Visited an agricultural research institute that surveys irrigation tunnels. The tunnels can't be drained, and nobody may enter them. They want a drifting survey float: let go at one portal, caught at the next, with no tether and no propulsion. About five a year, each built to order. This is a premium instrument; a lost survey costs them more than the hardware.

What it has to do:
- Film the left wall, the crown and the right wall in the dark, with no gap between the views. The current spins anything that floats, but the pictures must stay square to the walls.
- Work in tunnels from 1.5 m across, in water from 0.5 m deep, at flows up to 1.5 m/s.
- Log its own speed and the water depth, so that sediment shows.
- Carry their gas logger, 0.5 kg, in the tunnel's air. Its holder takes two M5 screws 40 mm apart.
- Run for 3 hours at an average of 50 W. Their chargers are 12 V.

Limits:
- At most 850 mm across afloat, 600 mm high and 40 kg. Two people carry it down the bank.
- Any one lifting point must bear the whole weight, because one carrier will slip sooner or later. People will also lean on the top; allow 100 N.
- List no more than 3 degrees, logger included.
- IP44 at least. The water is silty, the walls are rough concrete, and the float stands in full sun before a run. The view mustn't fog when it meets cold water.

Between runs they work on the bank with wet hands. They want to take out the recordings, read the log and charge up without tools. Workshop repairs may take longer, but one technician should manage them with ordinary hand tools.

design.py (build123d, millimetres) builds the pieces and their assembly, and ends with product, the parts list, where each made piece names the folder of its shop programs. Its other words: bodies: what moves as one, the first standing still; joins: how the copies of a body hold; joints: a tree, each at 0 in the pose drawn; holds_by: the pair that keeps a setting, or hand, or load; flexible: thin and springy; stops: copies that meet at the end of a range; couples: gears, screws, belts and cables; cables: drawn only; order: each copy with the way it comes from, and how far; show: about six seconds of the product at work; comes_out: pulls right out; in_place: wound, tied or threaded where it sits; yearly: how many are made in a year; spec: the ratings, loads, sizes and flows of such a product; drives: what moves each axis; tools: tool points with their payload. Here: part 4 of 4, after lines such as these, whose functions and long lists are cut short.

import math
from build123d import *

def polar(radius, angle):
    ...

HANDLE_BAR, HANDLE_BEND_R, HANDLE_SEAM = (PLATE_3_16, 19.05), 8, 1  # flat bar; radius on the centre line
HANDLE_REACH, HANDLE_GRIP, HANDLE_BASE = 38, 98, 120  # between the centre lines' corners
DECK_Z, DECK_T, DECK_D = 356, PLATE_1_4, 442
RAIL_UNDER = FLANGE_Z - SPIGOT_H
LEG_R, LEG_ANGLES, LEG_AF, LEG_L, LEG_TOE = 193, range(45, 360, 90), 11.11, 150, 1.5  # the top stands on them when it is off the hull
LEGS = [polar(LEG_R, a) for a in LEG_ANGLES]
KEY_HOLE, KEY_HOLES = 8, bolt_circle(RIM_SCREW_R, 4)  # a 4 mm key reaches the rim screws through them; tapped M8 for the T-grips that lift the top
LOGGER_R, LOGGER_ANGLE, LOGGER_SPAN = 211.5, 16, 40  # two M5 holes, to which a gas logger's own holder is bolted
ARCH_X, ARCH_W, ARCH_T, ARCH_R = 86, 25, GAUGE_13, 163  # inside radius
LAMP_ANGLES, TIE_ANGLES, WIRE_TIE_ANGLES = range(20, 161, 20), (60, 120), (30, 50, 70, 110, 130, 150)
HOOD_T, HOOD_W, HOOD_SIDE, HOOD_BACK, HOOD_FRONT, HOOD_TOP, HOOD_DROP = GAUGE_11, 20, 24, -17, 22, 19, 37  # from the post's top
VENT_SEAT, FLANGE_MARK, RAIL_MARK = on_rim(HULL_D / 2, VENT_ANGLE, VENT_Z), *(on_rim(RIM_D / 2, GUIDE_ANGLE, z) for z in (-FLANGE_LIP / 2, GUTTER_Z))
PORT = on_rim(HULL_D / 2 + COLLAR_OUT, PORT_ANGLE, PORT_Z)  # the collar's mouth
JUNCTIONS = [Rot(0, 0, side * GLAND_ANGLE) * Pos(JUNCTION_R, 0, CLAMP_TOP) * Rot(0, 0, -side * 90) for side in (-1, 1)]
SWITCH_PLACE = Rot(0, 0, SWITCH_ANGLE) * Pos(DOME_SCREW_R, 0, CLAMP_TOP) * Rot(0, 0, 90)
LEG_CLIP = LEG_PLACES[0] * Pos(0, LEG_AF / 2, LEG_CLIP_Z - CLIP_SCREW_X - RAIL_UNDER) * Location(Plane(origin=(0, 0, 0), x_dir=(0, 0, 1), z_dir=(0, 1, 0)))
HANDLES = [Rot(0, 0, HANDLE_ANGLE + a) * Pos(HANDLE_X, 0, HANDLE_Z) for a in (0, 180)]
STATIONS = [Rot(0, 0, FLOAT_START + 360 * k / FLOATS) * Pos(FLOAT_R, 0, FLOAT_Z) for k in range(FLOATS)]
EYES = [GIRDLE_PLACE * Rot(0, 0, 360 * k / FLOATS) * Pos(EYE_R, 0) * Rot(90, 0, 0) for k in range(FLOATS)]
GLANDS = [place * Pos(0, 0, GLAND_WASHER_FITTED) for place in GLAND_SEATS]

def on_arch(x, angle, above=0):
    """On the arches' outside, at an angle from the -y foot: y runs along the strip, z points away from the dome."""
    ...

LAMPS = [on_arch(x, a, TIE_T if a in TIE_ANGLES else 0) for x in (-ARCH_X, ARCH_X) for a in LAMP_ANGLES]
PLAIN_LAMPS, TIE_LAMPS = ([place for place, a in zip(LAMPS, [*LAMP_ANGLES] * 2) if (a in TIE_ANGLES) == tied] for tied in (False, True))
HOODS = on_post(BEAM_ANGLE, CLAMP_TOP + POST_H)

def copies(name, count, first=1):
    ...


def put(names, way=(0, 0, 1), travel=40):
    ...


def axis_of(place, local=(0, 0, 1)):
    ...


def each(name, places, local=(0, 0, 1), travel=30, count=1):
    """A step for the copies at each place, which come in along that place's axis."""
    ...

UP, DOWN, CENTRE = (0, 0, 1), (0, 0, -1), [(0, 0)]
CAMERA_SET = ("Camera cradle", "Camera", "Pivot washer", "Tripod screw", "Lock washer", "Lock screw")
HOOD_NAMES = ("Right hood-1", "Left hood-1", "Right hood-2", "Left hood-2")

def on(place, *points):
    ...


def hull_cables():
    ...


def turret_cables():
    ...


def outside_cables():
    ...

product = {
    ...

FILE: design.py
    "tools": [{"on": "Deck-1", "at": [*polar(LOGGER_R, LOGGER_ANGLE), DECK_Z], "payload_kg": 0.5}],
    "cables": hull_cables() + turret_cables() + outside_cables(),
    "order": [
        {"put": ["Hull-1"]},
        put(copies("Floor boss", 4), UP, 340), put("Socket lug-1", axis_of(PORT, DOWN)), put("Port collar-1", axis_of(PORT)),
        put("Hull flange-1"),  # it is turned now, on an arbor through the hull's centre hole; what is welded later lies far from it
        put("Sounder well-1", UP, 340), put(copies("Skid", 4), DOWN),
        *each("Rope eye", EYES, (1, 0, 0)),
        put(copies("Rim insert", 8)),
        *[{"put": pair, "path": [[0, 0, rise], list(axis_of(PORT, (0, 0, -60))), [0, 0, 170]]} for pair, rise in ((["Charging socket-1", "Data socket-1", "Port switch-1"], 15), (copies("Socket nut", 3), -15))],
        put("Guide pin-1"), put("Breather washer-1", axis_of(VENT_SEAT)), put("Breather-1", axis_of(VENT_SEAT)), put("Breather nut-1", axis_of(VENT_SEAT, DOWN)),
        put("Sounder gasket-1", DOWN), put("Depth sounder-1", DOWN, 50), put("Sounder nut-1", UP, 320),
        *each("Handle saddle", HANDLES, (1, 0, 0)), *each("Handle", HANDLES, (1, 0, 0)), *each("Handle backer", HANDLES, (-1, 0, 0)),
        *each("Handle washer", HANDLES, (-1, 0, 0), count=4),
        *[{"put": copies("Handle screw", 4, 4 * k + 1), "path": [list(axis_of(place, (-60, 0, 0))), [0, 0, 60]]} for k, place in enumerate(HANDLES)],
        {"group": "shelf", "steps": [
            {"put": ["Shelf-1"]}, put(copies("Power board standoff", 4) + ["Clip nut-2"], DOWN),
            put("Computer-1", (0, 1, 0), 140), put(copies("Computer screw", 4), DOWN), put("Power board-1"), put(copies("Power board screw", 4))]},
        *[{"group": f"strap {k}", "steps": [{"put": [f"Battery strap-{k}"]}, put(f"Battery pad-{k}", DOWN, 120)]} for k in (1, 2)],
        {"group": "floor", "steps": [
            {"put": ["Floor tray-1"]}, put(copies("Strap nut", 4) + ["Clip nut-1"], DOWN), put(copies("Shelf pillar", 4)), put(copies("Pillar screw", 4), DOWN),
            put(copies("Battery", 2), UP, 130), put("@strap 1", UP, 130), put("@strap 2", UP, 130), put(copies("Strap screw", 4), UP, 130),
            put(copies("Battery fuse", 2) + copies("Terminal boot", 2)), put("@shelf"), put(copies("Shelf screw", 4))]},
        put("@floor", UP, 330), put(copies("Floor screw", 4), UP, 320), put(copies("Lead clip", 2), UP, 310), put(copies("Clip screw", 2), UP, 310),
        {"group": "tray", "steps": [
            {"put": ["Turret tray-1"]}, put("Tray grommet-1"), put(copies("Control board standoff", 4) + copies("Slip ring nut", 3), DOWN),
            put(copies("Recorder", 3)), put(copies("Recorder screw", 6), DOWN), put("Control board-1"), put(copies("Control board screw", 4)),
            put(["Slip ring-1", "Slip ring rotor-1"]), put(copies("Slip ring screw", 3))]},
        {"group": "motor", "steps": [
            {"put": ["Motor plate-1"]}, put(["Gearmotor-1", "Gearmotor shaft-1"], DOWN), put(copies("Motor screw", 4)), put("Pinion-1"), put("Pinion set screw-1", (1, 0, 0))]},
        {"group": "stay", "steps": [{"put": ["Slip ring stay-1"]}, put("Grommet-1"), {"put": ["Lead tie-1"], "in_place": "tied"}]},
        # The top is built and its backlash set on the bench, where it stands on its legs; afterwards it comes off only for repairs. It is lifted by two T-grips,
        # bench tools that screw into opposite key holes, and goes on with the two marks in line: the guide pin clocks it, and the rim screws,
        # which lie captive under the deck, are driven home through the key holes.
        {"group": "top", "steps": [
            {"put": ["Rail ring-1"]}, put(["Bearing outer ring-1", "Bearing inner ring-1"]), put("Track O-ring-1"), put("Seal track-1"), put(copies("Track screw", 12)), put("Hub-1"),
            put("Bearing keeper-1", DOWN), put(copies("Keeper screw", 8), DOWN), put("Rim gasket-1", DOWN), put("Rim O-ring-1", DOWN),
            put("Ring gear-1", DOWN), put(copies("Gear sleeve", 10), DOWN), put(copies("Gear washer", 8), DOWN), put(copies("Ring gear screw", 8), DOWN), put(copies("Leg", 4), DOWN), put(copies("Leg foot", 4), DOWN),
            put("V-ring-1"), put("Hub O-ring-1"), put(copies("Rim washer", 8)), put(copies("Rim screw", 8)), put(copies("Deck dowel", 2)),
            put("Deck-1"), put(copies("Deck screw", 8)), put("Deck grommet-1"), put(copies("Tray hanger", 5) + copies("Motor hanger", 2), DOWN, 60), put(copies("Hanger screw", 7)),
            put("@tray", DOWN, 60), put(copies("Tray screw", 5), DOWN),
            put("@motor", DOWN, 60), put(copies("Motor plate washer", 2), DOWN), put(copies("Motor plate screw", 2), DOWN),
            put("@stay", DOWN, 100), put(copies("Stay screw", 2), DOWN), put("Lead clip-3", axis_of(LEG_CLIP)), put("Clip screw-3", axis_of(LEG_CLIP))]},
        put("@top", UP, 160),
        {"group": "cameras", "steps": [
            {"put": ["Camera plate-1"]}, put(copies("Camera cradle", 3), (1, 0, 0)), put(copies("Camera", 3), (1, 0, 0)),
            *[put(copies(name, 3), (-1, 0, 0)) for name in CAMERA_SET[2:]]]},
        put("@cameras"), put(copies("Camera plate screw", 4), UP, 110),
        {"group": "Doppler", "steps": [{"put": ["Doppler stand-1"]}, put("Doppler meter-1", (0, -1, 0)), put(copies("Doppler screw", 2), (0, 1, 0))]},
        put("@Doppler"), put(copies("Stand screw", 2)), put("Doppler amplifier-1"), put(copies("Amplifier screw", 2)),
        {"group": "clamp", "steps": [
            {"put": ["Clamp ring-1"]}, put(copies("Ring stud", 8), DOWN), put("Switch post-1"), put(copies("Switch post screw", 2), DOWN), put("Main switch-1"),
            put("Lead seal-1", axis_of(SWITCH_PLACE, (-1, 0, 0)), 10), put(copies("Sensor post", 4)), put(copies("Sensor post screw", 8), DOWN), put(copies("Index pin", 4))]},
        {"group": "arches", "steps": [
            {"put": ["Arch-1"]}, put("Cross tie-1", axis_of(on_arch(0, TIE_ANGLES[0]))), put("Cross tie-2", axis_of(on_arch(0, TIE_ANGLES[1]))), put("Arch-2", DOWN),
            *each("Lamp board", LAMPS), *each("Lamp screw", PLAIN_LAMPS, count=2), *each("Tie screw", TIE_LAMPS, count=2),
            *[{"put": [copy], "in_place": "tied"} for copy in copies("Wire tie", 12)]]},
        *[{"group": f"junction {k}", "steps": [{"put": [f"Junction hood-{k}"]}, put(f"Terminal block-{k}", axis_of(place, (0, 1, 0))),
                                               put(copies("Terminal screw", 2, 2 * k - 1), axis_of(place, (-1, 0, 0)))]} for k, place in enumerate(JUNCTIONS, 1)],
        *[{"group": f"rangefinder {k}", "steps": [{"put": [hood]}, put(copies("Rangefinder standoff", 2, 2 * k - 1), axis_of(place, (-1, 0, 0))),
                                                  put(f"Rangefinder-{k}", axis_of(place, (1, 0, 0))), put(copies("Rangefinder screw", 2, 2 * k - 1), axis_of(place, (1, 0, 0))),
                                                  {"put": [f"Rangefinder tie-{k}"], "in_place": "tied"}]} for k, (place, hood) in enumerate(zip(HOODS, HOOD_NAMES), 1)],
        # All that stands outside is built on the dome's clamp ring, and lifts off with it, wired and aimed, when the cameras are to be set.
        {"group": "dome", "steps": [
            {"put": ["Dome-1"]}, put("@clamp", UP, 170), put(copies("Dome spacer", 12), DOWN), *each("Gland washer", GLANDS), *each("Gland", GLANDS), *each("Gland nut", GLANDS, DOWN),
            put("@arches", UP, 170), put("@junction 1", UP, 60), put("@junction 2", UP, 60), put(copies("Foot nut", 8)),
            *[put(f"@rangefinder {k}", UP, 70) for k in range(1, 5)], put(copies("Hood screw", 4))]},
        put("Dome gasket-1", UP, 150), put("@dome", UP, 150), put(copies("Dome screw", 8) + copies("Foot screw", 4)),
        {"group": "cap", "steps": [{"put": ["Port cap-1"]}, {"put": ["Port O-ring-1"], "in_place": "opened"}, put("Port magnet-1", axis_of(PORT, DOWN)), put("Drier-1", axis_of(PORT, DOWN))]}, put("@cap", axis_of(PORT), 50),
        {"put": ["Girdle rope-1"], "in_place": "tied"},
        *[step for k, place in enumerate(STATIONS, 1) for step in (put(f"Net float-{k}", axis_of(place, (1, 0, 0)), 100), {"put": [f"Lanyard-{k}"], "in_place": "tied"})],
    ],
    "show": [
        {"move": {"left aim": 12, "right aim": -12, "crown aim": 10}, "seconds": 0.7},
        {"move": {"left aim": 0, "right aim": 0, "crown aim": 0}, "seconds": 0.6},
        {"light": True, "seconds": 0.4},
        {"move": {"yaw": 380}, "seconds": 2.8},
        {"move": {"yaw": 240}, "seconds": 1.5},
    ],
    "spec": {"size": [None, None, 528], "grams": 35000, "volts": 12, "watts": 50, "run_hours": 3, "ip": 44,
             "loads": [{"on": "Handle-1", "newtons": 350, "way": [0, 0, 1], "at": list(on(HANDLES[0], (HANDLE_REACH + HANDLE_BAR[0] / 2, 0, 0))[0])},
                       {"on": "Arch-1", "newtons": 100, "way": [0, 0, -1], "at": list(on_arch(-ARCH_X, 90).position)},
                       {"on": "Arch-2", "newtons": 70, "way": [0, 0, 1], "at": list(on_arch(ARCH_X, 90).position)},
                       {"on": "Deck-1", "newtons": 130, "way": [0, 0, 1], "at": [*KEY_HOLES[0], DECK_Z]},
                       {"on": "Leg-1", "newtons": 130, "way": [0, 0, 1], "at": [*LEGS[0], RAIL_UNDER - LEG_L]},
                       {"on": "Right hood-1", "newtons": 100, "way": [0, 0, -1], "at": list(on(HOODS[0], (HOOD_FRONT, -HOOD_SIDE, HOOD_TOP))[0])}]},
}
